Hello,

We build welding fixtures for car-body sheet metal and need a double-acting air cylinder that swings a clamp lever shut and open. It hinges on a pin in our frame and pushes the lever through a fork on its rod. We will take about 5,000 a year.

The stroke is 75 mm. On a 6 bar supply it must close the clamp with 940 N, and move 590 N either way on fast strokes at 500 mm/s. The supply can rise to 10 bar. Our fitters want to set the speed and the softness of both stroke ends on the cylinder itself.

The frames and levers exist. Measured along the rod, the lever pin is 99 mm ahead of the frame pin with the rod in, and 174 mm with it out. The rod's line may pass up to 40 mm from the frame pin. Frame and lever each end in a single eye, rounded to R17.5, for a 16.5 +0.3 mm gap and a 12 f8 pin. The lever's eye has its own bush. The cylinder rocks through 30 degrees in all, 15 either way from square to the frame's eye. It may reach 180 mm behind the frame pin and be 70 mm wide without hose fittings. One person fits it overhead, so please stay under 2 kg.

Hoses arrive from the left, the right or above, with R1/4 fittings. Some stations sense the piston with magnetic switches on a band; others bolt a striker to the moving fork with two M6 screws, 16 mm apart.

Weld spatter lands on everything, at -10 to 60 °C. The clamps cycle about once a minute over two shifts and nobody greases them. We must be able to renew the rod seal with the cylinder still on its frame pin.

We assume you have the usual cylinder maker's shop and suppliers: sheet-metal work, grinding, moulding, turning and milling, several kinds of foundry, forging, extrusion, plating and anodising, and stockists for seals, bearings and fasteners.

Regards,
Fixture engineering

## Design

**Where the frame pin has to go**

The pin distances settle the layout. With the rod in, the pins are only 99 mm apart along the rod. The usual hinge at the rear end would have to fit the 75 mm stroke and an 18 mm piston between them. That leaves 6 mm for both end caps, the rod seal and the fork, so the hinge must sit at the front and the barrel must hang out behind it.

Two trunnion pins on the rod's own axis would load the rod straight. But the frame offers one central eye, and on the axis the rod is in its way. So I put two lugs under the front cap, with the eye between them. The slot's roof lies 17 mm below the rod axis, which leaves 5.4 mm of wall under the rod's bore. The R17.5 eye and 0.5 mm of clearance put the pin 35 mm below the axis, inside the allowed 40.

At 15 degrees of lean, the edge of a full-width frame plate rises 17.5 × sin 15° = 4.5 mm above pin level. The cap's underside is 6.5 mm above it, so the plate clears.

**What the offset does to the rod**

A 40 mm bore gives 1,257 mm² × 0.6 MPa = 754 N, too little. A 50 mm bore gives 1,178 N out and, with a 20 mm rod, 990 N in. A 63 mm bore would push harder, but caps with the same walls would be about 73 mm wide over their plugs.

At 10 bar the thrust is 1,963 N. The offset adds a side force at the fork pin: 1,963 × 35/99 = 694 N with the rod in, and 1,963 × 35/174 = 395 N with it out. Rod out is worse for the bearings. The fork pin then stands 166.9 mm ahead of the rod bush's centre, and the piston's guide ring is only 52.4 mm behind it. The ring carries 395 × 166.9/52.4 = 1,260 N and the bush about 1,650 N. Over their projected areas that is 3.2 and 3.3 MPa, which suits a filled acetal ring and a PTFE-lined bush, both running without grease. I place the ring rearmost on the piston to get all the span there is.

The rod bends at the bush: 395 × 166.9 / 785 mm³ = 84 MPa. Its front neck, 13.7 mm across behind an M16 x 1.5 thread, sees 694 × 37.7 / 252 mm³ = 104 MPa if the fork's pilot gives no help. Notches and tightening are not in that figure, so neck and thread need a fatigue sum before release. A 16 mm rod would end in about M12, and the same sum on a 10.1 mm neck gives 259 MPa, more than C45 endures (about 230). So the rod is 20 mm, in C45, hard-chromed against spatter.

Friction takes a share of the thrust. With a coefficient of 0.1 and the rod out, bush and ring together cost 15 % of the load, and I allow 40 N for the seals. Closing with 940 N then needs 940 × 1.15 + 40 = 1,120 N of the 1,178 available.

**Speed and soft ends inside the caps**

Throttles screwed into the hose ports would control speed, but they stick out among the levers and do nothing for the stroke ends. I build both functions into each cap.

Three ports, on top and on both sides, open into one ring-shaped gallery, so the hose can come from any of the three. Incoming air folds down a lip seal and reaches the whole piston face. Outgoing air shuts that lip and has to leave through the central pocket, past the speed needle. Two turns open, the needle's 35 degree cone clears 6.4 mm². Choked air leaves at about 200 m/s, counted at chamber density; with 0.8 for contraction, 6.4 × 0.8 × 200,000 / 1,963 = 520 mm/s. A third turn is in hand.

For the last 18.5 mm a 22 mm plug on the piston closes the pocket. The trapped air then creeps through a 2.2 mm drilling past a second needle, which has a slender 8 degree cone for fine setting. Rubber bumpers, standing 1 mm proud of the piston, take the final contact.

The needles stand at 45 degrees between the ports, so each cap is a 60 mm round with flats 57 mm across. A turned carrier, pressed into each cap, holds both lip seals and closes the gallery.

**Barrel and caps**

Two of four tie rods would run through the corners where the needles stand, and all would get in the way of switch bands. I screw the barrel onto both caps instead, with M52 x 1. It is drawn 6063 tube, 55 mm outside; aluminium lets the piston's magnet reach a switch, which steel would not. The bore is hard-anodised. The ends are masked, because at 1 mm pitch even 0.0125 mm of coat on an end face would turn a cap by 4.5 degrees, and the ports of both caps must line up.

The caps are investment-cast in A356, heat-treated and impregnated by the foundry. The lugs are 11.7 mm thick and the metal around the pockets is thicker still. High-pressure die casting tends to leave gas pores in such sections, and my drillings would open them to 10 bar. Iron caps would add some 0.6 kg and break the mass limit. The lugs are lightly stressed: 1,963 N × 18 mm over the 3,280 mm³ section modulus of the pair is 11 MPa.

The fork is a steel investment casting, zinc-plated. Its pin holes are plain, because the lever carries the bush. Its pad carries the two M6 holes for the striker.

Bought parts are the seals, O-rings, guide ring, magnet, three wrapped bushes, lock nuts, port plugs and a set screw.

**Building it and getting back in**

The rod bush goes into the front cap from inside. The rod seal goes in through the nose. An M28 x 1 nut, turned from 30 mm hexagon steel bar, closes its seat and holds a slit bronze scraper in a groove of its own. At 10 bar the seal pushes on the nut with 1 × 0.785 × (26² - 20²) = 217 N, little for four turns of thread. Carriers, valves and port plugs follow. The piston is clamped between a sleeve-shaped plug and a nut that is itself the rear plug, with 25 N m. The rod then passes through the front cap, and barrel and rear cap are screwed on. The fork comes last, with 35 N m and a set screw.

An 8 mm hexagon socket in the rod's end holds the rod against both torques, and the key fits between the fork's cheeks. To renew the rod seal, the fitter pulls the lever pin, loosens the set screw, and unscrews the fork and then the nut on the nose. Nut and scraper come off over the rod's end, and he hooks the seal out after them. The new seal goes on the same way, over a turn of tape on the thread and the set screw's mark. With a seat closed in front, the rod would have to slide back to about 210 mm behind the frame pin, and only 180 is allowed. Here the rod stays in, and the cylinder stays whole on its frame pin. Two 8 mm hoses need slack for the rocking; nothing is electric.

**Against the customer's list**

- Stroke 75 mm: met, from bumper contact to bumper contact.
- 940 N closing at 6 bar: to be tested. The sum leaves only 5 % in hand.
- 590 N either way at 500 mm/s: to be tested. Hoses and valve also take pressure.
- 10 bar supply: to be proof-tested. The rod's neck still lacks its fatigue sum. The other sums above hold, and the barrel's thinnest sealed wall, 1.3 mm, sees 1 × 52.4 / (2 × 1.3) = 20 MPa.
- Pins at 99 and 174 mm: met. Offset: met, 35 mm.
- Eyes, gaps, 12 f8 pins and 30 degrees of rocking: met. Both gaps are 16.6 mm, within 16.5 to 16.8, and at full lean the frame plate clears the cap by 6.5 - 4.5 = 2 mm.
- Reach behind the frame pin: met, 155 mm of the 180 allowed. Width: met, 60 mm of 70, over plugs and open needles.
- Mass: met, 1.7 kg estimated against 2 kg.
- Speed and cushion settings on the cylinder: met at both ends; how softly it lands is to be tested.
- Hoses from three sides, R1/4: met. Striker holes: met.
- Band switches: magnet fitted; switching to be tested.
- Spatter, temperature and ungreased life: to be tested.
- Rod seal renewed in place: met. Its seat opens to the front, so nut, scraper and seal come off over the rod's end once the fork is off, and nothing moves back beyond the 155 mm.
- 5,000 a year: the processes suit it; not costed.

The weak spots are my own trades. The offset pin loads bush and guide ring sideways on every stroke, and they will wear first. Each cap holds by only about four turns of thread; the air loads them lightly, but tightening brings them to an estimated 40 MPa. No key sets the port angles, so the thread starts must be cut to a master for the ports to line up between 40 and 100 N m. The lug bushes have no seals against dirt. That stays open: a seal must be added at each end of both bushes, which must be shorter to make room for it inside the lugs, unless the spatter and life tests show that the bushes last without them.

design.py (build123d, millimetres) builds the pieces and their assembly, and ends with product, the parts list, where each made piece names the folder of its shop programs. Its other words: bodies: what moves as one, the first standing still; joins: how the copies of a body hold; joints: a tree, each at 0 in the pose drawn; after: joints that move first; holds_by: the pair that keeps a setting, or hand, or load; flexible: thin and springy; stops: copies that meet at the end of a range; order: each copy with the way it comes from, and how far; show: about six seconds of the product at work; stands: false if it is held, hung or bolted down; mounted: what a wall, door or bench holds; comes_out: pulls right out; part_of: the larger machine; yearly: how many are made in a year; spec: the ratings, loads, sizes and flows of such a product; drives: what moves each axis; tools: tool points with their payload; tolerances: datums, sizes and fits that matter, by piece. Part 1 of 2:

FILE: design.py
"""Pneumatic hinge cylinder for welding clamps: 50 bore, 75 stroke, double-acting, with speed throttles and end cushions."""

import functools
import math

from build123d import *


# Main sizes. Stations run along the rod from the rear face, with the rod in.
LENGTH = 270
BORE = 50
STROKE = 75  # with the bore, the cylinder's nominal size
BARREL_D = 55
BARREL_L = 110
ROD_D = 20
PIN_D = 12  # both pivots take the 12 f8 pins of the 16.5 clamp-cylinder mount
FORK_GAP = 16.6  # that mount's gap is 16.5 +0.3
FORK_W = 40
LEAD = 0.5  # lead-in chamfers
BREAK = 0.2  # broken edges
PRESS = 0.1  # interference of the seal carriers, which hold against the supply behind their heads
BUSH_OVER = 0.04  # bushes are sold this much over their seat's size
SLIP = 0.04  # clearance of located and running fits, off the shaft
CHROME = 0.02
ROD_GROUND = ROD_D - SLIP - 2 * CHROME  # 20 f8 once it is plated

# Both caps. Depths run from the face that the piston meets.
CAP_AF = 57
CAP_D = 60
CAP_EDGE = 0.8
DRAFT = 2  # on the nose and the cored pockets
SPIGOT_L = 7.5
SPIGOT_THREAD, SPIGOT_PITCH = 52, 1  # timed: the ports of both caps line up between 40 and 100 N m
SPIGOT_CHAMFER = 0.7
SPIGOT_COLLAR, SPIGOT_ROOT = 0.7, 50  # the collar keeps the O-ring clear of the barrel's flare; the root stretches it 4 %
GLAND_W = 1.85  # groove for a 1.5 cord
CORD = 1.5
CORD_ROOM = 1.2  # the cord is squeezed 20 %
CHECK_BORE, CHECK_BORE_L = 38, 5
CARRIER_FLOOR = 7.5
CARRIER_SEAT, CARRIER_SEAT_L = 25.5, 3.8
SEAT_LEAD = 0.3
POCKET_D = 23.2  # takes the cushion plug, and lets the rod's bush pass
GALLERY_D = 36.6  # the ring under the carrier's head joins three ports and the speed throttle
WAY_D, WAY_R = 4.2, 16.6  # drilled from that ring to each of them
SPOT_R = 28  # spot faces, from the rod's axis
PORT_ANGLES = (0, 90, -90)  # from the top, toward the near side
PORT_D, PORT_PITCH, PORT_DRILL = 13.157, 1.337, 11.5
PORT_USEFUL = 11  # full thread for the longest R1/4 of ISO 7-1
TAP_LEAD = 1.5  # pitches of a short-lead tap's chamfer, and as many of chip room under it
PORT_THREAD_R = SPOT_R - PORT_USEFUL - TAP_LEAD * PORT_PITCH
PORT_FLOOR_R = PORT_THREAD_R - TAP_LEAD * PORT_PITCH
PORT_MOUTH = 14
PORT_SPOT = 17
SPEED_ANGLE, CUSHION_ANGLE = 45, -45
SLEEVE_SPOT = 13
SLEEVE_THREAD, SLEEVE_PITCH, SLEEVE_DRILL = 9, 0.75, 8.3
SLEEVE_L, SLEEVE_TAP_L = 7, 9
SMALL_CORD, SMALL_CORD_ROOM = 1, 0.8  # O-rings of the needles and their sleeves
SEAT_D, SEAT_R, SEAT_RIM = 4, 15, 1
BYPASS_D, BYPASS_R, BYPASS_LEAN = 2.2, 23.5, 17  # from the chamber to the cushion needle, below its sleeve
BYPASS_SPOT, BYPASS_SPOT_L = 3, 0.7  # a square start for its drill

# Front cap
FRONT_PORT, FRONT_NEEDLES = 23, (16, 23)  # the speed needle, then the cushion needle
PIVOT_Z, PIVOT_DROP = 31.5, 35
STEP_Z = 35
RING_D, FACE_Z = 55.5, 46.5
NOSE_D, NOSE_Z = 32, 65.5
NOSE_FILLET = 1.5
WINDOW_IN, WINDOW_OUT, WINDOW_RIB, WINDOW_CORNER = 40, 49.5, 12, 1
WINDOW_DEPTH = 11
SPANNER_SQUARE, SPANNER_D, SPANNER_MOUTH = 33, 4.5, 6
SPANNER_DEPTH = 7
LUG_R = 14.5
EJECTOR_D, EJECTOR_DROP = 7.5, 30  # the ejector's seat on the front of each lug
LUG_BUSH_D = 14
LUG_BUSH_L = 10
SLOT_ROOF, SLOT_END = 17, 11  # the full gap clears a fixture's eye of R17.5
SLOT_RELIEF, SLOT_RELIEF_L = 0.5, 5.5  # the slot's end is cast wider, and the cutter runs out in it
NOSE_HOLE = 22
NOSE_LIP = 1.5
SCRAPER_ROOM, SCRAPER_ROOM_L = 23.4, 1.1  # the scraper's groove is in the seal nut
LAND_D, BUSH_STOP_L = 21.6, 1.3  # before and behind the rod seal
ROD_SEAL_D, ROD_SEAL_H, ROD_SEAL_ROOM = 26, 4, 4.5
WIPER_L = 1.7
ROD_BUSH_D, ROD_BUSH_L = 23, 25
SEAL_NUT_THREAD, SEAL_NUT_PITCH, SEAL_NUT_DRILL = 28, 1, 27  # closes the rod seal's seat, which opens to the front: nut, scraper and seal come off over the rod's end
SEAL_NUT_L, SEAL_NUT_THREAD_L = 8.6, 6  # below its head; the pilot beyond the thread backs the seal
SEAL_NUT_TAP_L, SEAL_NUT_DRILL_L = 6.5, 7.5
SEAL_NUT_RELIEF_D, SEAL_NUT_RELIEF_L = 26.5, 1.5
SEAL_NUT_AF, SEAL_NUT_D, SEAL_NUT_HEAD = 30, 34, 4
SCRAPER_Z = NOSE_Z + SEAL_NUT_HEAD - NOSE_LIP
ROD_SEAL_Z = NOSE_Z - SEAL_NUT_L
ROD_BUSH_Z = ROD_SEAL_Z - ROD_SEAL_ROOM - BUSH_STOP_L

# Rear cap
REAR_PORT, REAR_NEEDLES = 18.5, (18.5, 18.5)
REAR_L = 28.5
REAR_CONE_D, REAR_CONE_Z = 55.5, 11
REAR_FACE_D, REAR_CHAMFER = 56, 1.5
REAR_FLOOR, POCKET_FILLET = 3, 1.5
POCKET_BORED_Z, POCKET_CORED = 23, 22.2  # the pocket's last 2 stay as cast

# Barrel: precision-drawn cylinder tube, 50 H9 inside once it is hard-anodised; its timed ends are masked and stay bare
ANODISE = 0.025  # half of the coat grows out of the wall, and closes the bore by this much
BARREL_BORE, BORE_BAND = BORE + ANODISE, 0.062  # the tube comes with its bore at 50 F9
BARREL_MOUTH, BARREL_MOUTH_L = SPIGOT_ROOT + 2 * CORD_ROOM, 2.6
BARREL_FLARE, BARREL_FLARE_L = 53.2, 1.1  # 20 degrees, and wider than the thickest O-ring on its root
BARREL_THREAD_L = 7.5
BARREL_MINOR, BARREL_MINOR_L, BARREL_LEAD_L = 50.9, 8, 9.7  # the thread's core clears the free piston seal; 15 degrees lead into the bore

# Piston set
PISTON_D, PISTON_L = 49.2, 18
PISTON_LAND = 1.2
LIP_H, LIP_ROOM, LIP_W = 2.8, 3.15, 3  # piston, check and cushion seals: height, groove, and the section of the last two
GUIDE_W, GUIDE_ROOT = 8, 47  # on solid metal, and rearmost: rod out at 10 bar it bears 1260 N, 3.2 MPa
PISTON_SEAL_ROOT, PISTON_SEAL_BEAD = 42, 50.6  # one seal for both ways; its round bead is drawn free
MAGNET_W, MAGNET_ROOT, MAGNET_D = 2.15, 42, 48.6
BUMPER_D, BUMPER_T, BUMPER_RECESS = 37.2, 3, 2  # 80 Shore A: 10 bar takes up about half of what stands proud
PLUG_D, PLUG_L, PLUG_NECK = 22, 26, 20  # the cushions act over the last 18.5
PLUG_TIP, PLUG_LEAD = 20.6, 2.5
PLUG_FOOT, PLUG_FOOT_CHAMFER = 5, 1.4  # the front plug is a sleeve on the full rod; its foot is clamped to the shoulder

# Seal carrier
CARRIER_BORE = 23.3  # the rod's bush can be drawn out through it
CARRIER_LIP = 1.2
CARRIER_HEAD, CARRIER_HEAD_D, CARRIER_BEVEL = 5.5, 37.2, 0.7
CARRIER_NECK = 28
CARRIER_L = 11

# Rod
RELIEF_R, RELIEF_L = 1.5, 4  # both shoulders run into a rounded relief
STUB_D, STUB_RELIEF_D = 14, 13.4
NUT_THREAD, NUT_PITCH, NUT_THREAD_L = 12, 1.25, 13.5  # the cushion nut takes 25 N m
NUT_RELIEF_D, NUT_RELIEF_L, STUB_LEAD = 10.1, 2.65, 1.5
END_THREAD, END_PITCH = 16, 1.5  # M16 x 1.5, the rod end of clamp cylinders; the clevis takes 35 N m
END_L, NECK_D = 17.5, 13.7
ROD_KEY, ROD_KEY_DEPTH, ROD_KEY_ROOM = 8, 7, 8.5  # a hexagon key, put in between the clevis's cheeks, holds the rod against both torques
SEAL_LEAD, SEAL_LEAD_D = 1.3, 19.2  # eases the rod through its scraper and seal
CENTRE_D, KEY_CENTRE_D = 3.2, 10

# Cushion nut: the rear plug, which also clamps the piston
NUT_PILOT, NUT_PILOT_ROOM = 4, 5
NUT_KEY, NUT_KEY_DEPTH, NUT_KEY_ROOM = 12, 5.5, 6.5

# Clevis, from the end of its hub
HUB_D = 33
BRIDGE_FROM, BRIDGE_TO = 13, 26
EYE_Z, EYE_R = 46, 16
EYE_RISE, EYE_BLEND = 1, 20
ARM_H, ARM_CORNER = 31, 5
CAST_EDGE, FORK_ROOT = 1, 2
PAD_TOP, PAD_W, PAD_PITCH = 22, 12, 16
PAD_Z = BRIDGE_TO - PAD_W / 2
PAD_THREAD, PAD_THREAD_PITCH, PAD_DRILL = 6, 1, 5
PAD_THREAD_L, PAD_DRILL_L = 9, 11.5
HUB_SEAT_L = 8.3  # the full rod is the clevis's pilot, 20 H7/f8
HUB_CLEAR, HUB_CLEAR_L = 16.5, 2
SET_SCREW, SET_SCREW_PITCH, SET_SCREW_Z = 4, 0.7, 5
SET_SCREW_L, SET_SCREW_KEY = 5, 2

# Needles, from the section of the cone that meets the seat
NEEDLE_THREAD = 5
NEEDLE_PITCH = 0.5
SPEED_TOP, CUSHION_TOP = 21, 23.5
KEY_AF = 2.5
KEY_DEPTH, KEY_DRILL_L = 3, 4
SPEED_TAPER, CUSHION_TAPER = 35, 8  # degrees a side
NEEDLE_STEM, NEEDLE_CONE = 5, 1.3
COLLAR_D, COLLAR_FROM, COLLAR_TO = 5.6, 5.8, 8.7
NEEDLE_RING, NEEDLE_GLAND_W = 4, 1.3  # the O-ring's bore, which its groove stretches 5 %
NEEDLE_RELIEF_D, NEEDLE_RELIEF_L = 4.2, 1.5
NEEDLE_TRAVEL = 1.5
SPEED_LIFT, CUSHION_LIFT = 2 * NEEDLE_PITCH, 1.5 * NEEDLE_PITCH  # as set: two turns open, and one and a half

# Needle sleeve, from the underside of its head: it is screwed into the cap with 2 N m
SLEEVE_HEAD_D, SLEEVE_HEAD, SLEEVE_EDGE = 12.5, 2, 0.8
SLEEVE_BORE = 5.8  # the needle's O-ring runs in it
SLEEVE_STOP = SEAT_R + COLLAR_TO + NEEDLE_TRAVEL - SPOT_R
SLEEVE_RELIEF_D, SLEEVE_RELIEF_L = 7.9, 1.3
DRIVER_L, DRIVER_W, DRIVER_DEPTH = 8, 1.5, 1.5  # the slot for a forked driver lies under the lock nut
LOCK_AF, LOCK_H = 8, 4.7
PORT_PLUG_R, PORT_PLUG_KEY = (30, 29.5), 7  # in the front cap, then in the rear one
PORT_PLUG_L = 10

# Scraper: a slit ring that is wound into its groove, end first
SCRAPER_D, SCRAPER_T, SCRAPER_SLIT = 22.6, 0.8, 0.4
SCRAPER_LIP_D, SCRAPER_EDGE = 21.4, 0.25
SCRAPER_BORE = 19.8  # drawn free: the rod springs the ring open

# Stations
BARREL_AT = REAR_L - SPIGOT_L
FRONT_AT = BARREL_AT + BARREL_L - SPIGOT_L
PISTON_AT = REAR_L + BUMPER_T - BUMPER_RECESS
REAR_PLUG_AT = PISTON_AT + BUMPER_RECESS
FRONT_PLUG_AT = PISTON_AT + PISTON_L - BUMPER_RECESS
ROD_AT = REAR_PLUG_AT - NUT_PILOT - NUT_RELIEF_L - NUT_THREAD_L
CLEVIS_AT = LENGTH - EYE_R - EYE_Z
STUB_L = FRONT_PLUG_AT + PLUG_FOOT - ROD_AT
ROD_SHOULDER = CLEVIS_AT + HUB_SEAT_L - ROD_AT
ROD_L = ROD_SHOULDER + END_L
PIN_TO_PIN = CLEVIS_AT + EYE_Z - FRONT_AT - PIVOT_Z
ROLL = -12  # the rod is free to turn until the clevis is pinned

UP = (Align.CENTER, Align.CENTER, Align.MIN)
DOWN = (Align.CENTER, Align.CENTER, Align.MAX)


def tan(degrees):
    return math.tan(math.radians(degrees))


def half_section(*points, rounds=()):
    """Half of a round piece's section, from (diameter, z) corners; rounds: (corner's index, radius)."""
    with BuildSketch(Plane.XZ) as half:
        Polygon(*[(d / 2, z) for d, z in points], align=None)
        for index, radius in rounds:
            d, z = points[index]
            fillet(half.vertices().sort_by_distance((d / 2, z, 0))[0], radius)
    return half.sketch


def radial(angle, z, r):
    """A plane r from a cap's axis that looks outward, at an angle from the top."""
    out = Vector(math.sin(math.radians(angle)), math.cos(math.radians(angle)), 0)
    return Plane(out * r + Vector(0, 0, z), x_dir=(0, 0, 1), z_dir=out)


def bypass(side):
    """Mouth and direction of the cushion bypass. side: 1 in the front cap, -1 in the rear one, which faces the other way."""
    mouth = radial(side * CUSHION_ANGLE, 0, BYPASS_R)
    return mouth.origin, (Vector(0, 0, 1) - mouth.z_dir * tan(BYPASS_LEAN)).normalized()


def bypass_length(cushion_z):
    return (cushion_z - SLEEVE_DRILL / 2 + BYPASS_D / 2) / math.cos(math.radians(BYPASS_LEAN))


def flats():
    """Six flats of an octagon: five for the ports and needles, and one underneath."""
    with BuildSketch() as outline:
        RegularPolygon(CAP_AF / 2, 8, major_radius=False, rotation=22.5)
        Rectangle(CAP_AF, CAP_AF / 2, align=(Align.CENTER, Align.MAX))
    return outline.sketch


def groove(root, outside, z, width):
    """Section of a plain groove that starts at z."""
    return half_section((root, z), (outside, z), (outside, z + width), (root, z + width))


SPIGOT = [(SPIGOT_THREAD - 2 * SPIGOT_CHAMFER, 0), (SPIGOT_THREAD, SPIGOT_CHAMFER), (SPIGOT_THREAD, SPIGOT_L)]
SPIGOT_GLAND_Z = SPIGOT_L - SPIGOT_COLLAR - GLAND_W
POCKET_Z = CARRIER_FLOOR + CARRIER_SEAT_L
CAP_MOUTH = [
    (CHECK_BORE + LEAD, 0), (CHECK_BORE, 2 * LEAD), (CHECK_BORE, CHECK_BORE_L),  # the check seal's bore
    (GALLERY_D, CARRIER_FLOOR), (CARRIER_SEAT + SEAT_LEAD, CARRIER_FLOOR), (CARRIER_SEAT, CARRIER_FLOOR + SEAT_LEAD), (CARRIER_SEAT, POCKET_Z),
    (POCKET_D + 2 * LEAD, POCKET_Z), (POCKET_D, POCKET_Z + 2 * LEAD),
]
ROD_GLAND = [
    (POCKET_D, ROD_BUSH_Z - ROD_BUSH_L - LEAD), (ROD_BUSH_D, ROD_BUSH_Z - ROD_BUSH_L), (ROD_BUSH_D, ROD_BUSH_Z), (LAND_D, ROD_BUSH_Z),
    (LAND_D, ROD_SEAL_Z - ROD_SEAL_ROOM), (ROD_SEAL_D, ROD_SEAL_Z - ROD_SEAL_ROOM), (ROD_SEAL_D, NOSE_Z - SEAL_NUT_DRILL_L - LEAD),
    (SEAL_NUT_DRILL, NOSE_Z - SEAL_NUT_DRILL_L), (SEAL_NUT_DRILL, NOSE_Z - SEAL_NUT_TAP_L), (SEAL_NUT_THREAD, NOSE_Z - SEAL_NUT_TAP_L),
    (SEAL_NUT_THREAD, NOSE_Z - BREAK), (SEAL_NUT_THREAD + 2 * BREAK, NOSE_Z),
]
VALVE_STEPS = [  # each needle's bore, from the pocket outward: seat, room, thread, O-ring's recess, spot face
    (SEAT_D, ROD_D / 2), (SLEEVE_DRILL, SEAT_R), (SLEEVE_THREAD, SPOT_R - SLEEVE_TAP_L), (SLEEVE_THREAD + 2 * SMALL_CORD, SPOT_R - SMALL_CORD_ROOM), (SLEEVE_SPOT, SPOT_R),
]


def spigot():
    """A cap's thread for the barrel, with the O-ring's groove and its collar."""
    with BuildPart() as end:
        revolve(half_section((0, 0), *SPIGOT, (0, SPIGOT_L)), Axis.Z)
        revolve(groove(SPIGOT_ROOT, CAP_D, SPIGOT_GLAND_Z, GLAND_W), Axis.Z, mode=Mode.SUBTRACT)
    return end.part


def ways_from_gallery(port_z, speed_z, side):
    """Angle and depth of each drilling that leaves the gallery."""
    return [*((angle, port_z - WAY_D / 2) for angle in PORT_ANGLES), (side * SPEED_ANGLE, speed_z - SEAT_D / 2 - SEAT_RIM)]


def air_ways(port_z, speed_z, cushion_z, side):
    """What is drilled into a cap: three ports, two needle bores with their seats, the ways between them, and the cushion bypass."""
    with BuildPart() as ways:
        for angle in PORT_ANGLES:
            with Locations(radial(angle, port_z, PORT_FLOOR_R)):
                Cylinder(PORT_DRILL / 2, CAP_D / 2, align=UP)
            with Locations(radial(angle, port_z, PORT_THREAD_R)):
                Cylinder(PORT_D / 2, CAP_D / 2, align=UP)
            with Locations(radial(angle, port_z, SPOT_R - (PORT_MOUTH - PORT_D) / 2)):
                Cone(PORT_D / 2, PORT_D / 2 + 2, 2, align=UP)
            if angle:
                with Locations(radial(angle, port_z, SPOT_R)):
                    Cylinder(PORT_SPOT / 2, CAP_D / 2, align=UP)
        for angle, z in ((side * SPEED_ANGLE, speed_z), (side * CUSHION_ANGLE, cushion_z)):
            for d, r in VALVE_STEPS:
                with Locations(radial(angle, z, r)):
                    Cylinder(d / 2, CAP_D / 2 - r + 1, align=UP)
        for angle, depth in ways_from_gallery(port_z, speed_z, side):
            with Locations(radial(angle, CHECK_BORE_L, WAY_R).origin):
                Cylinder(WAY_D / 2, depth - CHECK_BORE_L, align=UP)
        mouth, along = bypass(side)
        with Locations(Plane(mouth - along, z_dir=along)):
            Cylinder(BYPASS_SPOT / 2, BYPASS_SPOT_L + 1, align=UP)
            Cylinder(BYPASS_D / 2, bypass_length(cushion_z) + 1, align=UP)
    return ways.part


@functools.cache
def front_cap_body():
    """The front cap's outside as it is cast: body with its flats, ring, nose, lugs, and the three windows and four holes of its face."""
    with BuildPart() as lugs:
        with BuildSketch(Plane.YZ):
            with Locations((-PIVOT_DROP, PIVOT_Z)):
                Circle(LUG_R)
                Rectangle(PIVOT_DROP - SLOT_ROOF, 2 * LUG_R, align=(Align.MIN, Align.CENTER))
        extrude(amount=FORK_W / 2, both=True)
        fillet([e for side in lugs.faces().filter_by(Axis.X) for e in side.edges() if e.center().Y < -SLOT_ROOF - LEAD], CAP_EDGE)
        with Locations((0, -EJECTOR_DROP, PIVOT_Z + LUG_R)), GridLocations((FORK_W + FORK_GAP) / 2, 0, 2, 1):
            Cylinder(EJECTOR_D / 2, BREAK, align=DOWN, mode=Mode.SUBTRACT)
    with BuildPart() as windows:
        with BuildSketch(Plane.XY.offset(FACE_Z)) as outline:
            Circle(WINDOW_OUT / 2)
            Circle(WINDOW_IN / 2, mode=Mode.SUBTRACT)
            for angle in (45, -45):
                Rectangle(CAP_D, WINDOW_RIB, rotation=angle, mode=Mode.SUBTRACT)
            Rectangle(CAP_D, CAP_D, align=(Align.MAX, Align.MAX), rotation=45, mode=Mode.SUBTRACT)
            fillet(outline.vertices(), WINDOW_CORNER)
        extrude(amount=-WINDOW_DEPTH, taper=DRAFT)
        fillet(windows.edges().group_by(Axis.Z)[0], LEAD)
    with BuildPart() as body:
        revolve(half_section(
            (0, SPIGOT_L), (CAP_D, SPIGOT_L), (CAP_D, STEP_Z), (RING_D, STEP_Z), (RING_D, FACE_Z),
            (NOSE_D + 2 * (NOSE_Z - FACE_Z) * tan(DRAFT), FACE_Z), (NOSE_D, NOSE_Z), (0, NOSE_Z),
            rounds=[(2, CAP_EDGE), (3, LEAD), (4, LEAD), (5, NOSE_FILLET), (6, LEAD)]), Axis.Z)
        extrude(flats(), amount=NOSE_Z, mode=Mode.INTERSECT)
        add(lugs.part)
        add(windows.part, mode=Mode.SUBTRACT)
        with Locations((0, 0, FACE_Z)), GridLocations(SPANNER_SQUARE, SPANNER_SQUARE, 2, 2):  # cored holes for the pin spanner
            Cone(SPANNER_D / 2 - SPANNER_DEPTH * tan(DRAFT), SPANNER_D / 2, SPANNER_DEPTH, align=DOWN, mode=Mode.SUBTRACT)
            Cone(SPANNER_MOUTH / 2 - 1, SPANNER_MOUTH / 2, 1, align=DOWN, mode=Mode.SUBTRACT)
    return body.part


def slot_relief(depth):
    """The cast end of the slot between the lugs."""
    with BuildPart() as relief:
        with BuildSketch(Plane.XZ.offset(SLOT_ROOF)):
            with Locations((0, SLOT_END)):
                RectangleRounded(FORK_GAP + 2 * SLOT_RELIEF, SLOT_RELIEF_L, CAP_EDGE, align=(Align.CENTER, Align.MIN))
        extrude(amount=depth)
        fillet(relief.faces().sort_by(Axis.Y)[-1].edges(), LEAD)
    return relief.part


def make_front_cap():
    with BuildPart() as cap:
        add([front_cap_body(), spigot()])
        revolve(half_section((0, 0), *CAP_MOUTH, *ROD_GLAND, (0, NOSE_Z)), Axis.Z, mode=Mode.SUBTRACT)

        add(air_ways(FRONT_PORT, *FRONT_NEEDLES, 1), mode=Mode.SUBTRACT)
        with BuildSketch(Plane.XZ.offset(SLOT_ROOF)):  # the slot for the fixture's eye
            with Locations((0, SLOT_END + SLOT_RELIEF_L / 2)):
                Rectangle(FORK_GAP, NOSE_Z, align=(Align.CENTER, Align.MIN))
        extrude(amount=PIVOT_DROP, mode=Mode.SUBTRACT)
        add(slot_relief(PIVOT_DROP), mode=Mode.SUBTRACT)
        for angle in (90, -90):  # seats of the lug bushes
            with Locations(Pos(0, -PIVOT_DROP, 0) * radial(angle, PIVOT_Z, FORK_W / 2).location):
                CounterSinkHole(LUG_BUSH_D / 2, LUG_BUSH_D / 2 + LEAD, FORK_W / 2, counter_sink_angle=90)
    return cap.part


@functools.cache
def rear_cap_body():
    """The rear cap's outside as it is cast."""
    with BuildPart() as body:
        revolve(half_section(
            (0, SPIGOT_L), (REAR_CONE_D, SPIGOT_L), (CAP_D, REAR_CONE_Z), (CAP_D, REAR_L - REAR_CHAMFER), (REAR_FACE_D, REAR_L), (0, REAR_L)), Axis.Z)
        extrude(flats(), amount=REAR_L, mode=Mode.INTERSECT)
    return body.part


REAR_POCKET = [(POCKET_D, POCKET_BORED_Z), (POCKET_CORED, POCKET_BORED_Z + LEAD), (POCKET_CORED, REAR_L - REAR_FLOOR), (0, REAR_L - REAR_FLOOR)]


def make_rear_cap():
    with BuildPart() as cap:
        add([rear_cap_body(), spigot()])
        revolve(half_section((0, 0), *CAP_MOUTH, *REAR_POCKET, rounds=[(-2, POCKET_FILLET)]), Axis.Z, mode=Mode.SUBTRACT)
        add(air_ways(REAR_PORT, *REAR_NEEDLES, -1), mode=Mode.SUBTRACT)
    return cap.part


BARREL_END = [
    (BARREL_FLARE, 0), (BARREL_MOUTH, BARREL_FLARE_L), (BARREL_MOUTH, BARREL_MOUTH_L), (SPIGOT_THREAD, BARREL_MOUTH_L + (BARREL_MOUTH - SPIGOT_THREAD) / 2),
    (SPIGOT_THREAD, BARREL_THREAD_L), (BARREL_MINOR, BARREL_THREAD_L), (BARREL_MINOR, BARREL_MINOR_L), (BARREL_BORE, BARREL_LEAD_L),
]


def make_barrel():
    with BuildPart() as barrel:
        Cylinder(BARREL_D / 2, BARREL_L, align=UP)
        chamfer(barrel.edges().filter_by(GeomType.CIRCLE), BREAK)
        revolve(half_section((0, 0), *BARREL_END, *[(d, BARREL_L - z) for d, z in reversed(BARREL_END)], (0, BARREL_L)), Axis.Z, mode=Mode.SUBTRACT)
    return barrel.part


ROD_STUB = [
    (NUT_THREAD - 1.4 * NUT_PITCH, 0), (NUT_THREAD, 0.7 * NUT_PITCH), (NUT_THREAD, NUT_THREAD_L + NUT_RELIEF_L),
    (STUB_D - SLIP - 2 * LEAD, NUT_THREAD_L + NUT_RELIEF_L), (STUB_D - SLIP, NUT_THREAD_L + NUT_RELIEF_L + STUB_LEAD), (STUB_D - SLIP, STUB_L - RELIEF_R),
    (STUB_RELIEF_D + 2 * RELIEF_R, STUB_L), (ROD_GROUND - 2 * BREAK, STUB_L), (ROD_GROUND, STUB_L + BREAK),
]
ROD_END = [
    (ROD_GROUND, ROD_SHOULDER - SEAL_LEAD), (SEAL_LEAD_D, ROD_SHOULDER), (NECK_D + 2 * RELIEF_R, ROD_SHOULDER),
    (END_THREAD, ROD_SHOULDER + RELIEF_R), (END_THREAD, ROD_L - 0.7 * END_PITCH), (END_THREAD - 1.4 * END_PITCH, ROD_L),
]
ROD_RELIEFS = [(STUB_RELIEF_D, STUB_L - RELIEF_L), (NECK_D, ROD_SHOULDER)]


def make_rod():
    socket = [(KEY_CENTRE_D, ROD_L), (ROD_KEY, ROD_L - (KEY_CENTRE_D - ROD_KEY) / 2 / tan(30)), (ROD_KEY, ROD_L - ROD_KEY_ROOM), (0, ROD_L - ROD_KEY_ROOM)]
    with BuildPart() as rod:
        revolve(half_section((0, CENTRE_D / 2 / tan(30)), (CENTRE_D, 0), *ROD_STUB, *ROD_END, *socket), Axis.Z)
        revolve(groove(NUT_RELIEF_D, ROD_D, NUT_THREAD_L, NUT_RELIEF_L), Axis.Z, mode=Mode.SUBTRACT)
        with BuildSketch(Plane.XZ):
            with Locations(*[(root / 2, z) for root, z in ROD_RELIEFS]):
                RectangleRounded(ROD_D, RELIEF_L, RELIEF_R, align=(Align.MIN, Align.MIN))
        revolve(axis=Axis.Z, mode=Mode.SUBTRACT)
        with BuildSketch(Plane.XY.offset(ROD_L)):
            RegularPolygon(ROD_KEY / 2 + SLIP, 6, major_radius=False)
        extrude(amount=-ROD_KEY_DEPTH, mode=Mode.SUBTRACT)
    return rod.part


@functools.cache
def clevis_body():
    """The clevis as it is cast: two arms with raised eyes, the bridge with its pad, and the hub."""
    with BuildPart() as eyes:
        with Locations(*[radial(angle, EYE_Z, FORK_GAP / 2) for angle in (90, -90)]):
            Cylinder(EYE_R, (FORK_W - FORK_GAP) / 2, align=UP)
        fillet([e for e in eyes.edges().filter_by(GeomType.CIRCLE) if abs(e.center().X) > FORK_GAP], CAP_EDGE)
    with BuildPart() as pad:
        with BuildSketch(Plane.XZ):
            with Locations((0, PAD_Z)):
                SlotCenterToCenter(PAD_PITCH, PAD_W)
        extrude(amount=-PAD_TOP)
        fillet(pad.faces().sort_by(Axis.Y)[-1].edges(), LEAD)
    with BuildPart() as hub:
        Cylinder(HUB_D / 2, PAD_Z, align=UP)
        fillet(hub.edges().filter_by(GeomType.CIRCLE), CAST_EDGE)
    with BuildPart() as body:
        with BuildSketch(Plane.YZ) as side:
            with Locations((0, BRIDGE_FROM)):
                Rectangle(ARM_H, EYE_Z - BRIDGE_FROM, align=(Align.CENTER, Align.MIN))
            with Locations((0, EYE_Z)):
                Circle(EYE_R)
            fillet(side.vertices().group_by(Axis.Y)[1], EYE_BLEND)
            fillet(side.vertices().group_by(Axis.Y)[0], ARM_CORNER)
        extrude(amount=FORK_W / 2 - EYE_RISE, both=True)
        fillet(body.faces().filter_by(Axis.X).edges(), CAST_EDGE)
        add([pad.part, hub.part])
        fillet(body.edges(Select.NEW), CAST_EDGE)
        with BuildSketch(Plane.XZ):
            with Locations((0, BRIDGE_TO)):
                RectangleRounded(FORK_GAP + 2 * EYE_RISE, EYE_Z, FORK_ROOT, align=(Align.CENTER, Align.MIN))
        extrude(amount=ARM_H, both=True, mode=Mode.SUBTRACT)
        add(eyes.part)
        arms = body.edges().filter_by_position(Axis.Z, EYE_Z - EYE_R - LEAD, EYE_Z - EYE_R + LEAD)
        fillet([e for e in arms if math.isclose(abs(e.center().X), FORK_W / 2 - EYE_RISE)], CAP_EDGE)  # the raised eyes blend into the arms
    return body.part


def make_clevis():
    with BuildPart() as clevis:
        add(clevis_body())
        with Locations(Plane.XY.reverse()):
            CounterSinkHole(ROD_D / 2, ROD_D / 2 + LEAD, HUB_SEAT_L, counter_sink_angle=90)
            Hole(HUB_CLEAR / 2, HUB_SEAT_L + HUB_CLEAR_L)
        Cylinder(END_THREAD / 2, BRIDGE_TO, align=UP, mode=Mode.SUBTRACT)
        for angle in (90, -90):
            with Locations(radial(angle, EYE_Z, FORK_W / 2)):
                CounterSinkHole(PIN_D / 2, PIN_D / 2 + BREAK, FORK_W / 2, counter_sink_angle=90)
        with Locations(radial(90, SET_SCREW_Z, HUB_D / 2)):
            Hole(SET_SCREW / 2, HUB_D / 2)
        with Locations(radial(0, PAD_Z, PAD_TOP)), GridLocations(0, PAD_PITCH, 1, 2):  # for a limit switch's striker
            CounterSinkHole(PAD_THREAD / 2, PAD_THREAD / 2 + BREAK, PAD_THREAD_L, counter_sink_angle=90)
            Hole(PAD_DRILL / 2, PAD_DRILL_L)
    return clevis.part


PISTON_FACE = [(BUMPER_D, 0), (BUMPER_D, BUMPER_RECESS), (STUB_D + 2 * LEAD, BUMPER_RECESS), (STUB_D, BUMPER_RECESS + LEAD)]
PISTON_SEAL_Z = 2 * PISTON_LAND + GUIDE_W
MAGNET_Z = PISTON_SEAL_Z + LIP_ROOM + PISTON_LAND
PISTON_GROOVES = [(GUIDE_ROOT, PISTON_LAND, GUIDE_W), (PISTON_SEAL_ROOT, PISTON_SEAL_Z, LIP_ROOM), (MAGNET_ROOT, MAGNET_Z, MAGNET_W)]


def make_piston():
    with BuildPart() as piston:
        Cylinder(PISTON_D / 2, PISTON_L, align=UP)
        chamfer(piston.edges().filter_by(GeomType.CIRCLE), BREAK)
        revolve(half_section((0, 0), *PISTON_FACE, *[(d, PISTON_L - z) for d, z in reversed(PISTON_FACE)], (0, PISTON_L)), Axis.Z, mode=Mode.SUBTRACT)
        for root, z, width in PISTON_GROOVES:
            revolve(groove(root, BORE, z, width), Axis.Z, mode=Mode.SUBTRACT)
        with Locations((0, 0, PISTON_L / 2)):
            Cylinder(STUB_D / 2 + CORD_ROOM, GLAND_W, mode=Mode.SUBTRACT)
    return piston.part


PLUG_OUTSIDE = [(PLUG_NECK, 0), (PLUG_NECK, BUMPER_T), (PLUG_D, BUMPER_T), (PLUG_D, PLUG_L - PLUG_LEAD), (PLUG_TIP, PLUG_L)]
NUT_MOUTH = [(STUB_D + 2 * LEAD, 0), (STUB_D, LEAD), (STUB_D, NUT_PILOT_ROOM), (NUT_THREAD, NUT_PILOT_ROOM)]
PLUG_INSIDE = [(ROD_D, PLUG_L), (ROD_D, PLUG_FOOT), (STUB_D + 2 * PLUG_FOOT_CHAMFER, PLUG_FOOT), (STUB_D, PLUG_FOOT - PLUG_FOOT_CHAMFER), (STUB_D, LEAD), (STUB_D + 2 * LEAD, 0)]


def make_cushion_plug():
    with BuildPart() as plug:
        revolve(half_section(*PLUG_OUTSIDE, *PLUG_INSIDE), Axis.Z)
    return plug.part


def make_cushion_nut():
    with BuildPart() as nut:
        revolve(half_section(*reversed(NUT_MOUTH), *PLUG_OUTSIDE, (NUT_THREAD, PLUG_L)), Axis.Z)
        with BuildSketch(Plane.XY.offset(PLUG_L)):
            RegularPolygon(NUT_KEY / 2 + SLIP, 6, major_radius=False)
        extrude(amount=-NUT_KEY_DEPTH, mode=Mode.SUBTRACT)
    return nut.part


def make_bumper():
    with BuildPart() as bumper:
        with BuildSketch():
            Circle(BUMPER_D / 2 - BREAK)
            Circle(PLUG_NECK / 2, mode=Mode.SUBTRACT)
        extrude(amount=BUMPER_T)
    return bumper.part


CARRIER_OUTSIDE = [
    (CARRIER_HEAD_D - 2 * BREAK, 0), (CARRIER_HEAD_D, BREAK), (CARRIER_HEAD_D, CARRIER_HEAD - CARRIER_BEVEL), (CARRIER_HEAD_D - 2 * CARRIER_BEVEL, CARRIER_HEAD),
    (CARRIER_NECK, CARRIER_HEAD), (CARRIER_NECK, CARRIER_FLOOR),
    (CARRIER_SEAT + PRESS, CARRIER_FLOOR), (CARRIER_SEAT + PRESS, CARRIER_L - SEAT_LEAD), (CARRIER_SEAT + PRESS - SEAT_LEAD, CARRIER_L),
]


def make_seal_carrier():
    with BuildPart() as carrier:
        revolve(half_section((CARRIER_BORE + 2 * BREAK, 0), *CARRIER_OUTSIDE, (CARRIER_BORE, CARRIER_L), (CARRIER_BORE, BREAK)), Axis.Z)
        revolve(groove(CHECK_BORE - 2 * LIP_W, CHECK_BORE, CARRIER_LIP, LIP_ROOM), Axis.Z, mode=Mode.SUBTRACT)
        with Locations((0, 0, CARRIER_LIP)):
            Cylinder(PLUG_D / 2 + LIP_W, LIP_ROOM, align=UP, mode=Mode.SUBTRACT)
    return carrier.part


NEEDLE_GLAND_D = SLEEVE_BORE - 2 * SMALL_CORD_ROOM
NEEDLE_GLAND_Z = (COLLAR_FROM + COLLAR_TO) / 2


def needle_point(taper):
    """Cone, stem and collar; the collar keeps the needle captive in its sleeve."""
    cone = [(SEAT_D - 2 * NEEDLE_CONE * tan(taper), -NEEDLE_CONE), (NEEDLE_STEM, (NEEDLE_STEM - SEAT_D) / 2 / tan(taper))]
    return [*cone, (NEEDLE_STEM, COLLAR_FROM), (COLLAR_D, COLLAR_FROM), (COLLAR_D, COLLAR_TO)]


def needle_stud(top):
    return [(NEEDLE_THREAD, COLLAR_TO), (NEEDLE_THREAD, top - LEAD), (NEEDLE_THREAD - 2 * LEAD, top)]


def needle(taper, top):
    with BuildPart() as screw:
        revolve(half_section((0, -NEEDLE_CONE), *needle_point(taper), *needle_stud(top), (0, top)), Axis.Z)
        revolve(groove(NEEDLE_GLAND_D, SLEEVE_BORE, NEEDLE_GLAND_Z - NEEDLE_GLAND_W / 2, NEEDLE_GLAND_W), Axis.Z, mode=Mode.SUBTRACT)
        revolve(groove(NEEDLE_RELIEF_D, SLEEVE_BORE, COLLAR_TO, NEEDLE_RELIEF_L), Axis.Z, mode=Mode.SUBTRACT)
        with Locations((0, 0, top)):
            Hole(KEY_AF / 2, KEY_DRILL_L)
        with BuildSketch(Plane.XY.offset(top)):
            RegularPolygon(KEY_AF / 2 + SLIP, 6, major_radius=False)
        extrude(amount=-KEY_DEPTH, mode=Mode.SUBTRACT)
    return screw.part


def make_speed_needle():
    return needle(SPEED_TAPER, SPEED_TOP)


def make_cushion_needle():
    return needle(CUSHION_TAPER, CUSHION_TOP)


SLEEVE_SHANK = [(SLEEVE_THREAD - 2 * LEAD, -SLEEVE_L), (SLEEVE_THREAD, LEAD - SLEEVE_L), (SLEEVE_THREAD, 0), (SLEEVE_HEAD_D, 0)]
SLEEVE_TOP = [(SLEEVE_HEAD_D, SLEEVE_HEAD - SLEEVE_EDGE), (SLEEVE_HEAD_D - 4 * SLEEVE_EDGE, SLEEVE_HEAD)]
SLEEVE_MOUTH = [(SLEEVE_BORE + LEAD, -SLEEVE_L), (SLEEVE_BORE, LEAD - SLEEVE_L), (SLEEVE_BORE, SLEEVE_STOP), (NEEDLE_THREAD, SLEEVE_STOP)]


def make_needle_sleeve():
    with BuildPart() as sleeve:  # its head presses an O-ring onto the cap, and is the seat of the lock nut
        revolve(half_section(*reversed(SLEEVE_MOUTH), *SLEEVE_SHANK, *SLEEVE_TOP, (NEEDLE_THREAD, SLEEVE_HEAD)), Axis.Z)
        revolve(groove(SLEEVE_RELIEF_D, SLEEVE_HEAD_D, -SLEEVE_RELIEF_L, SLEEVE_RELIEF_L), Axis.Z, mode=Mode.SUBTRACT)
        with BuildSketch(Plane.XY.offset(SLEEVE_HEAD)):
            SlotOverall(DRIVER_L, DRIVER_W)
        extrude(amount=-DRIVER_DEPTH, mode=Mode.SUBTRACT)
    return sleeve.part


SEAL_NUT_SHANK = [
    (ROD_SEAL_D - 3 * BREAK, -SEAL_NUT_L), (ROD_SEAL_D - BREAK, BREAK - SEAL_NUT_L), (ROD_SEAL_D - BREAK, -SEAL_NUT_THREAD_L),
    (SEAL_NUT_THREAD - 2 * LEAD, -SEAL_NUT_THREAD_L), (SEAL_NUT_THREAD, LEAD - SEAL_NUT_THREAD_L), (SEAL_NUT_THREAD, 0),
]
SEAL_NUT_TOP = [(SEAL_NUT_D, 0), (SEAL_NUT_D, SEAL_NUT_HEAD - LEAD), (SEAL_NUT_D - 4 * LEAD, SEAL_NUT_HEAD)]
SEAL_NUT_INSIDE = [
    (NOSE_HOLE, SEAL_NUT_HEAD), (NOSE_HOLE, SEAL_NUT_HEAD - NOSE_LIP), (SCRAPER_ROOM, SEAL_NUT_HEAD - NOSE_LIP),
    (SCRAPER_ROOM, SEAL_NUT_HEAD - NOSE_LIP - SCRAPER_ROOM_L), (LAND_D, SEAL_NUT_HEAD - NOSE_LIP - SCRAPER_ROOM_L), (LAND_D, -SEAL_NUT_L),
]


def make_seal_nut():
    with BuildPart() as nut:  # its head seats on the nose
        revolve(half_section(*SEAL_NUT_SHANK, *SEAL_NUT_TOP, *SEAL_NUT_INSIDE), Axis.Z)
        revolve(groove(SEAL_NUT_RELIEF_D, SEAL_NUT_D, -SEAL_NUT_RELIEF_L, SEAL_NUT_RELIEF_L), Axis.Z, mode=Mode.SUBTRACT)
        with BuildSketch(Plane.XY.offset(-SEAL_NUT_L)):
            RegularPolygon(SEAL_NUT_AF / 2, 6, major_radius=False)
        extrude(amount=SEAL_NUT_L + SEAL_NUT_HEAD, mode=Mode.INTERSECT)
    return nut.part


SCRAPER_OUTSIDE = [(SCRAPER_BORE + 2 * SCRAPER_EDGE, NOSE_LIP), (SCRAPER_LIP_D, LEAD), (SCRAPER_LIP_D, 0), (SCRAPER_D, 0), (SCRAPER_D, -SCRAPER_T)]


def make_scraper():
    with BuildPart() as scraper:  # its bevelled edge shears weld spatter off the rod
        revolve(half_section((SCRAPER_BORE, NOSE_LIP), *SCRAPER_OUTSIDE, (SCRAPER_BORE, -SCRAPER_T)), Axis.Z)
        Box(SCRAPER_SLIT, SCRAPER_D, 4 * NOSE_LIP, align=(Align.CENTER, Align.MAX, Align.CENTER), mode=Mode.SUBTRACT)
    return scraper.part


# Bought parts

def lip_section(inside, outside, height):
    """A U-ring as fitted: heel on z = 0, lips toward the pressure at +z."""
    w = outside - inside
    shape = [(0.5, 0.5), (0.3, 1), (0.1, 1), (0, 0.85), (0.06, 0.4), (0.06, 0), (0.94, 0), (0.94, 0.4), (1, 0.85), (0.9, 1), (0.7, 1)]
    return half_section(*[(inside + w * across, height * along) for across, along in shape])


def make_lip_seal(inside):
    with BuildPart() as seal:
        revolve(lip_section(inside, inside + 2 * LIP_W, LIP_H), Axis.Z)
    return seal.part


def make_rod_seal():
    with BuildPart() as seal:
        revolve(lip_section(ROD_GROUND, ROD_SEAL_D, ROD_SEAL_H), Axis.Z)
        revolve(half_section((ROD_D + LEAD, 0), (ROD_GROUND, -WIPER_L), (ROD_D + LEAD, -WIPER_L), (LAND_D - BREAK, 0)), Axis.Z)  # the wiper lip
    return seal.part


def make_piston_seal():
    with BuildPart() as seal:  # a foot on the groove's root, a springy waist, and a round bead with no lip to catch
        with BuildSketch(Plane.XZ):
            with Locations((PISTON_SEAL_ROOT / 2, 0)):
                RectangleRounded(CORD, LIP_H, LEAD, align=(Align.MIN, Align.CENTER))
                Rectangle(LIP_H, CORD, align=(Align.MIN, Align.CENTER))
            with Locations((PISTON_SEAL_BEAD / 2, 0)):
                Ellipse(CORD_ROOM, LIP_H / 2, align=(Align.MAX, Align.CENTER))
        revolve(axis=Axis.Z)
    return seal.part


def make_o_ring(inside, cord):
    with BuildPart() as ring:
        Torus((inside + cord) / 2, cord / 2)
    return ring.part


def make_split_ring(inside, outside, width):
    with BuildPart() as ring:
        with BuildSketch():
            Circle(outside / 2)
            Circle(inside / 2, mode=Mode.SUBTRACT)
            Rectangle(1, outside, align=(Align.CENTER, Align.MAX), mode=Mode.SUBTRACT)
        extrude(amount=width / 2, both=True)
    return ring.part


def make_wrapped_bush(bore, seat, length):
    with BuildPart() as bush:
        Cylinder((seat + BUSH_OVER) / 2, length, align=UP)
        Hole(bore / 2)
        chamfer(bush.edges().filter_by(GeomType.CIRCLE), BREAK)
        Box(BREAK, seat, length, align=(Align.CENTER, Align.MAX, Align.MIN), mode=Mode.SUBTRACT)  # the joint of the rolled strip
    return bush.part


def make_port_plug():
    with BuildPart() as plug:  # R1/4, ISO 7-1: the thread tapers 1:16
        Cone(PORT_D / 2 - PORT_PLUG_L / 64, PORT_D / 2 + PORT_PLUG_L / 64, PORT_PLUG_L, align=DOWN)
        chamfer(plug.edges().filter_by(GeomType.CIRCLE), 0.6 * PORT_PITCH)
        with BuildSketch():
            RegularPolygon(PORT_PLUG_KEY / 2, 6, major_radius=False)
        extrude(amount=-PORT_PLUG_L / 2, mode=Mode.SUBTRACT)
    return plug.part


def make_lock_nut():
    with BuildPart() as nut:
        with BuildSketch():
            RegularPolygon(LOCK_AF / 2, 6, major_radius=False)
        extrude(amount=LOCK_H)
        face, rim = LOCK_AF - BREAK, 1.2 * LOCK_AF
        revolve(half_section((NEEDLE_THREAD, 0), (face, 0), (rim, LEAD), (rim, LOCK_H - LEAD), (face, LOCK_H), (NEEDLE_THREAD, LOCK_H)), Axis.Z, mode=Mode.INTERSECT)
    return nut.part


def make_set_screw():
    with BuildPart() as screw:
        Cylinder(SET_SCREW / 2, SET_SCREW_L, align=DOWN)
        chamfer(screw.edges().group_by(Axis.Z)[0], SET_SCREW_PITCH)
        with BuildSketch():
            RegularPolygon(SET_SCREW_KEY / 2, 6, major_radius=False)
        extrude(amount=-SET_SCREW_KEY, mode=Mode.SUBTRACT)
    return screw.part

HEEL = REAR_CHAMFER * (CAP_AF - REAR_FACE_D) / (CAP_D - REAR_FACE_D)
SPAN = Vector(FRONT_AT + PIVOT_Z - HEEL, PIVOT_DROP - CAP_AF / 2)
TILT = math.degrees(math.atan2(SPAN.Y, SPAN.X) + math.asin(LUG_R / SPAN.length))
BODY = Pos(0, 0, LUG_R) * Rot(90 - TILT, 0, 0) * Pos(0, PIVOT_DROP, -FRONT_AT - PIVOT_Z)
ROD = BODY * Rot(0, 0, ROLL)
FLIP = Rot(0, 180, 0)
FRONT = BODY * Pos(0, 0, FRONT_AT)
REAR = BODY * Pos(0, 0, REAR_L) * FLIP
CAPS = [(FRONT, FRONT_PORT, 1), (REAR, REAR_PORT, -1)]
PLUG_PLACES = [ROD * Pos(0, 0, FRONT_PLUG_AT), ROD * Pos(0, 0, REAR_PLUG_AT) * FLIP]
PISTON_MIDDLE = ROD * Pos(0, 0, PISTON_AT + PISTON_L / 2)
GUIDE_PLACE, SEAL_PLACE, MAGNET_PLACE = (ROD * Pos(0, 0, PISTON_AT + z + width / 2) for _, z, width in PISTON_GROOVES)
VALVES = [
    (cap * radial(side * angle, z, 0).location, lift)
    for (cap, _, side), depths in zip(CAPS, (FRONT_NEEDLES, REAR_NEEDLES))
    for angle, z, lift in zip((SPEED_ANGLE, CUSHION_ANGLE), depths, (SPEED_LIFT, CUSHION_LIFT))
]
PLUGGED = [cap * radial(side * angle, z, r).location for (cap, z, side), r in zip(CAPS, PORT_PLUG_R) for angle in PORT_ANGLES[:2]]
OPEN_PORTS = [cap * radial(side * PORT_ANGLES[2], z, SPOT_R).location for cap, z, side in CAPS]
LUGS = [FRONT * Pos(0, -PIVOT_DROP, 0) * radial(angle, PIVOT_Z, (FORK_W + FORK_GAP) / 4 - LUG_BUSH_L / 2).location for angle in (90, -90)]
HUB_SCREW = ROD * radial(90, CLEVIS_AT + SET_SCREW_Z, ROD_GROUND / 2 + SET_SCREW_L).location

if __name__ == "__main__":
    carrier, bumper = make_seal_carrier(), make_bumper()
    speed_needle, cushion_needle, sleeve = make_speed_needle(), make_cushion_needle(), make_needle_sleeve()
    check_seal, cushion_seal = make_lip_seal(CHECK_BORE - 2 * LIP_W), make_lip_seal(PLUG_D)
    barrel_ring, sleeve_ring, needle_ring = make_o_ring(SPIGOT_ROOT, CORD), make_o_ring(SLEEVE_THREAD, SMALL_CORD), make_o_ring(NEEDLE_RING, SMALL_CORD)
    lock_nut, port_plug, lug_bush = make_lock_nut(), make_port_plug(), make_wrapped_bush(PIN_D, LUG_BUSH_D, LUG_BUSH_L)
    assembly = Compound(children=[
        FRONT * make_front_cap(),  # Front cap-1
        REAR * make_rear_cap(),  # Rear cap-1
        BODY * Pos(0, 0, BARREL_AT) * make_barrel(),  # Barrel-1
        *[cap * Pos(0, 0, SPIGOT_GLAND_Z + GLAND_W / 2) * barrel_ring for cap, _, _ in CAPS],  # Barrel O-ring
        *[cap * carrier for cap, _, _ in CAPS],  # Seal carrier
        *[cap * Pos(0, 0, CARRIER_LIP + LIP_ROOM) * FLIP * check_seal for cap, _, _ in CAPS],  # Check seal
        *[cap * Pos(0, 0, CARRIER_LIP + LIP_ROOM) * FLIP * cushion_seal for cap, _, _ in CAPS],  # Cushion seal
        FRONT * Pos(0, 0, NOSE_Z) * make_seal_nut(),  # Seal nut-1
        FRONT * Pos(0, 0, SCRAPER_Z) * make_scraper(),  # Scraper-1
        FRONT * Pos(0, 0, ROD_SEAL_Z) * FLIP * make_rod_seal(),  # Rod seal-1
        FRONT * Pos(0, 0, ROD_BUSH_Z - ROD_BUSH_L) * Rot(0, 0, 90) * make_wrapped_bush(ROD_D, ROD_BUSH_D, ROD_BUSH_L),  # Rod bush-1
        *[lug * lug_bush for lug in LUGS],  # Lug bush
        *[port * port_plug for port in PLUGGED],  # Port plug
        *[valve * Pos(0, 0, SPOT_R) * sleeve for valve, _ in VALVES],  # Needle sleeve
        *[valve * Pos(0, 0, SPOT_R - SMALL_CORD_ROOM / 2) * sleeve_ring for valve, _ in VALVES],  # Sleeve O-ring
        *[valve * Pos(0, 0, SEAT_R + lift) * speed_needle for valve, lift in VALVES[::2]],  # Speed needle
        *[valve * Pos(0, 0, SEAT_R + lift) * cushion_needle for valve, lift in VALVES[1::2]],  # Cushion needle
        *[valve * Pos(0, 0, SEAT_R + lift + NEEDLE_GLAND_Z) * needle_ring for valve, lift in VALVES],  # Needle O-ring
        *[valve * Pos(0, 0, SPOT_R + SLEEVE_HEAD) * lock_nut for valve, _ in VALVES],  # Lock nut
        ROD * Pos(0, 0, ROD_AT) * make_rod(),  # Rod-1
        ROD * Pos(0, 0, PISTON_AT) * make_piston(),  # Piston-1
        PISTON_MIDDLE * make_o_ring(STUB_D, CORD),  # Piston O-ring-1
        MAGNET_PLACE * make_split_ring(MAGNET_ROOT, MAGNET_D, MAGNET_W - BREAK),  # Magnet ring-1
        GUIDE_PLACE * Rot(0, 0, 90) * make_split_ring(GUIDE_ROOT, BORE - 2 * SLIP, GUIDE_W - BREAK),  # Guide ring-1
        SEAL_PLACE * make_piston_seal(),  # Piston seal-1
        PLUG_PLACES[0] * make_cushion_plug(),  # Cushion plug-1
        PLUG_PLACES[1] * make_cushion_nut(),  # Cushion nut-1
        *[place * bumper for place in PLUG_PLACES],  # Bumper
        ROD * Pos(0, 0, CLEVIS_AT) * make_clevis(),  # Clevis-1
        HUB_SCREW * make_set_screw(),  # Set screw-1
    ])


def at(place, z=0):
    """The point z along a place's axis."""
    return list((place * Pos(0, 0, z)).position)


def way(place, sign=1):
    return list(place.z_axis.direction * sign)


def thread(male, d, pitch, start, end):
    return {"male": male, "d": d, "pitch": pitch, "from": list(start), "to": list(end)}


def cap_threads(port_z, needles, side):
    ports = [thread(False, PORT_D, PORT_PITCH, radial(a, port_z, CAP_AF / 2).origin, radial(a, port_z, PORT_THREAD_R).origin) for a in PORT_ANGLES]
    valves = [thread(False, SLEEVE_THREAD, SLEEVE_PITCH, radial(side * a, z, SPOT_R - SMALL_CORD_ROOM).origin, radial(side * a, z, SPOT_R - SLEEVE_TAP_L).origin)
              for a, z in zip((SPEED_ANGLE, CUSHION_ANGLE), needles)]
    return [thread(True, SPIGOT_THREAD, SPIGOT_PITCH, (0, 0, 0), (0, 0, SPIGOT_GLAND_Z)), *ports, *valves]


def put(copy, place, sign, travel):
    return {"put": [copy], "from": way(place, sign), "travel": travel}


def valve_steps(n):
    valve = VALVES[n - 1][0]
    return [
        {"group": f"valve {n}", "steps": [{"put": [NEEDLES[n - 1]]}, put(f"Needle O-ring-{n}", valve, -1, 12), put(f"Needle sleeve-{n}", valve, 1, 20)]},
        put(f"Sleeve O-ring-{n}", valve, 1, 5),
        put(f"@valve {n}", valve, 1, 20),
        put(f"Lock nut-{n}", valve, 1, 15),
    ]


def cap_steps(n):
    """What both caps get: the carrier with its seals, two valves, the barrel's O-ring and two port plugs."""
    cap = CAPS[n - 1][0]
    return [
        {"group": f"carrier {n}", "steps": [{"put": [f"Seal carrier-{n}"]}, put(f"Cushion seal-{n}", cap, -1, 8), put(f"Check seal-{n}", cap, -1, 8)]},
        put(f"@carrier {n}", cap, -1, 20),
        *valve_steps(2 * n - 1),
        *valve_steps(2 * n),
        put(f"Barrel O-ring-{n}", cap, -1, 12),
        *[put(f"Port plug-{k}", PLUGGED[k - 1], 1, 15) for k in (2 * n - 1, 2 * n)],
    ]


TURNS = 360 / NEEDLE_PITCH  # degrees for a millimetre of lift
VALVE_NAMES = ["front speed", "front cushion", "rear speed", "rear cushion"]
NEEDLES = ["Speed needle-1", "Cushion needle-1", "Speed needle-2", "Cushion needle-2"]
NITRILE = {"material": "rubber NBR", "finish": "black rubber"}
CAST_GREY = "#a3a1a6 aluminium"
THRUST = 1963  # N at 10 bar. The pins lie off the rod's line, so it also loads the eye, the bush and the guide ring across the rod
BUSH_AT, GUIDE_OUT = FRONT_AT + ROD_BUSH_Z - ROD_BUSH_L / 2, PISTON_AT + PISTON_LAND + GUIDE_W / 2 + STROKE
GUIDE_LOAD = THRUST * PIVOT_DROP / (PIN_TO_PIN + STROKE) * (CLEVIS_AT + EYE_Z + STROKE - BUSH_AT) / (BUSH_AT - GUIDE_OUT)

product = {
    "name": "Pneumatic hinge cylinder 50 x 75 with rod clevis",
    "yearly": 5000,
    "part_of": "welding fixture",
    "pieces": {
        "Front cap": {"folder": "front_cap", "material": "aluminium A356", "finish": CAST_GREY, "threads": [
            *cap_threads(FRONT_PORT, FRONT_NEEDLES, 1), thread(False, SEAL_NUT_THREAD, SEAL_NUT_PITCH, (0, 0, NOSE_Z), (0, 0, NOSE_Z - SEAL_NUT_TAP_L))]},
        "Rear cap": {"folder": "rear_cap", "material": "aluminium A356", "finish": CAST_GREY, "threads": cap_threads(REAR_PORT, REAR_NEEDLES, -1)},
        "Barrel": {"folder": "barrel", "material": "aluminium 6063-T6", "finish": "anodised aluminium", "threads": [
            thread(False, SPIGOT_THREAD, SPIGOT_PITCH, (0, 0, a), (0, 0, b)) for a, b in ((BARREL_MOUTH_L, BARREL_THREAD_L), (BARREL_L - BARREL_MOUTH_L, BARREL_L - BARREL_THREAD_L))]},
        "Rod": {"folder": "rod", "material": "steel C45", "finish": "chrome", "threads": [
            thread(True, NUT_THREAD, NUT_PITCH, (0, 0, 0), (0, 0, NUT_THREAD_L)), thread(True, END_THREAD, END_PITCH, (0, 0, ROD_L), (0, 0, ROD_SHOULDER + RELIEF_L))]},
        "Clevis": {"folder": "clevis", "material": "cast steel", "finish": "zinc steel", "threads": [
            thread(False, END_THREAD, END_PITCH, (0, 0, HUB_SEAT_L + HUB_CLEAR_L), (0, 0, BRIDGE_TO)),
            thread(False, SET_SCREW, SET_SCREW_PITCH, (HUB_D / 2, 0, SET_SCREW_Z), (ROD_D / 2, 0, SET_SCREW_Z)),
            *[thread(False, PAD_THREAD, PAD_THREAD_PITCH, (x, PAD_TOP, PAD_Z), (x, PAD_TOP - PAD_THREAD_L, PAD_Z)) for x in (-PAD_PITCH / 2, PAD_PITCH / 2)]]},
        "Piston": {"folder": "piston", "material": "aluminium 6061-T6", "finish": "aluminium"},
        "Cushion plug": {"folder": "cushion_plug", "material": "aluminium 6061-T6", "finish": "anodised aluminium"},
        "Cushion nut": {"folder": "cushion_nut", "material": "free-cutting steel 11SMnPb30", "finish": "zinc steel", "threads": [
            thread(False, NUT_THREAD, NUT_PITCH, (0, 0, NUT_PILOT_ROOM), (0, 0, PLUG_L - NUT_KEY_ROOM))]},
        "Bumper": {"folder": "bumper", "material": "rubber CR", "finish": "black rubber"},
        "Seal carrier": {"folder": "seal_carrier", "material": "aluminium 6061-T6", "finish": "aluminium"},
        "Speed needle": {"folder": "speed_needle", "material": "brass C360", "finish": "nickel", "threads": [
            thread(True, NEEDLE_THREAD, NEEDLE_PITCH, (0, 0, SPEED_TOP), (0, 0, COLLAR_TO + NEEDLE_RELIEF_L))]},
        "Cushion needle": {"folder": "cushion_needle", "material": "brass C360", "finish": "nickel", "threads": [
            thread(True, NEEDLE_THREAD, NEEDLE_PITCH, (0, 0, CUSHION_TOP), (0, 0, COLLAR_TO + NEEDLE_RELIEF_L))]},
        "Needle sleeve": {"folder": "needle_sleeve", "material": "brass C360", "finish": "nickel", "threads": [
            thread(False, NEEDLE_THREAD, NEEDLE_PITCH, (0, 0, SLEEVE_STOP), (0, 0, SLEEVE_HEAD)), thread(True, SLEEVE_THREAD, SLEEVE_PITCH, (0, 0, -SLEEVE_L), (0, 0, -SLEEVE_RELIEF_L))]},
        "Seal nut": {"folder": "seal_nut", "material": "free-cutting steel 11SMnPb30", "finish": "zinc steel", "threads": [
            thread(True, SEAL_NUT_THREAD, SEAL_NUT_PITCH, (0, 0, -SEAL_NUT_THREAD_L), (0, 0, -SEAL_NUT_RELIEF_L))]},
        "Scraper": {"folder": "scraper", "material": "phosphor bronze", "finish": "bronze", "flexible": True},
        "Rod bush": {"bought": "wrapped composite bush 20 x 23 x 25", "material": "mild steel strip with sintered bronze and PTFE lining", "finish": "copper", "grams": 19},
        "Lug bush": {"bought": "wrapped composite bush 12 x 14 x 10", "material": "mild steel strip with sintered bronze and PTFE lining", "finish": "copper", "grams": 3.1},
        "Rod seal": {"bought": "pneumatic rod seal with wiper lip 20 x 26 x 4, NBR U-cup, 16 bar", **NITRILE, "grams": 0.9},
        "Piston seal": {"bought": "double-acting pneumatic piston seal 42 x 50 x 2.8, NBR, 16 bar", **NITRILE, "grams": 1.7},
        "Check seal": {"bought": "pneumatic lip seal 32 x 38 x 2.8, NBR U-cup, 16 bar", **NITRILE, "grams": 0.9},
        "Cushion seal": {"bought": "pneumatic cushion seal 22 x 28 x 2.8, NBR U-cup, 16 bar", **NITRILE, "grams": 0.7},
        "Guide ring": {"bought": "split piston guide ring 47 x 50 x 7.8, acetal with PTFE filler", "material": "acetal (POM)", "finish": "white plastic", "grams": 2.6, "flexible": True},
        "Magnet ring": {"bought": "split rubber-bonded ferrite ring magnet 42 x 48.6 x 2", "material": "rubber NBR, ferrite-filled", "finish": "dark brown rubber", "grams": 3.4},
        "Barrel O-ring": {"bought": "ORING 48x1.5", **NITRILE},
        "Piston O-ring": {"bought": "ORING 14x1.5", **NITRILE},
        "Sleeve O-ring": {"bought": "ORING 9x1", **NITRILE},
        "Needle O-ring": {"bought": "ORING 4x1", **NITRILE},
        "Lock nut": {"bought": "ISO4032 M5x0.5"},
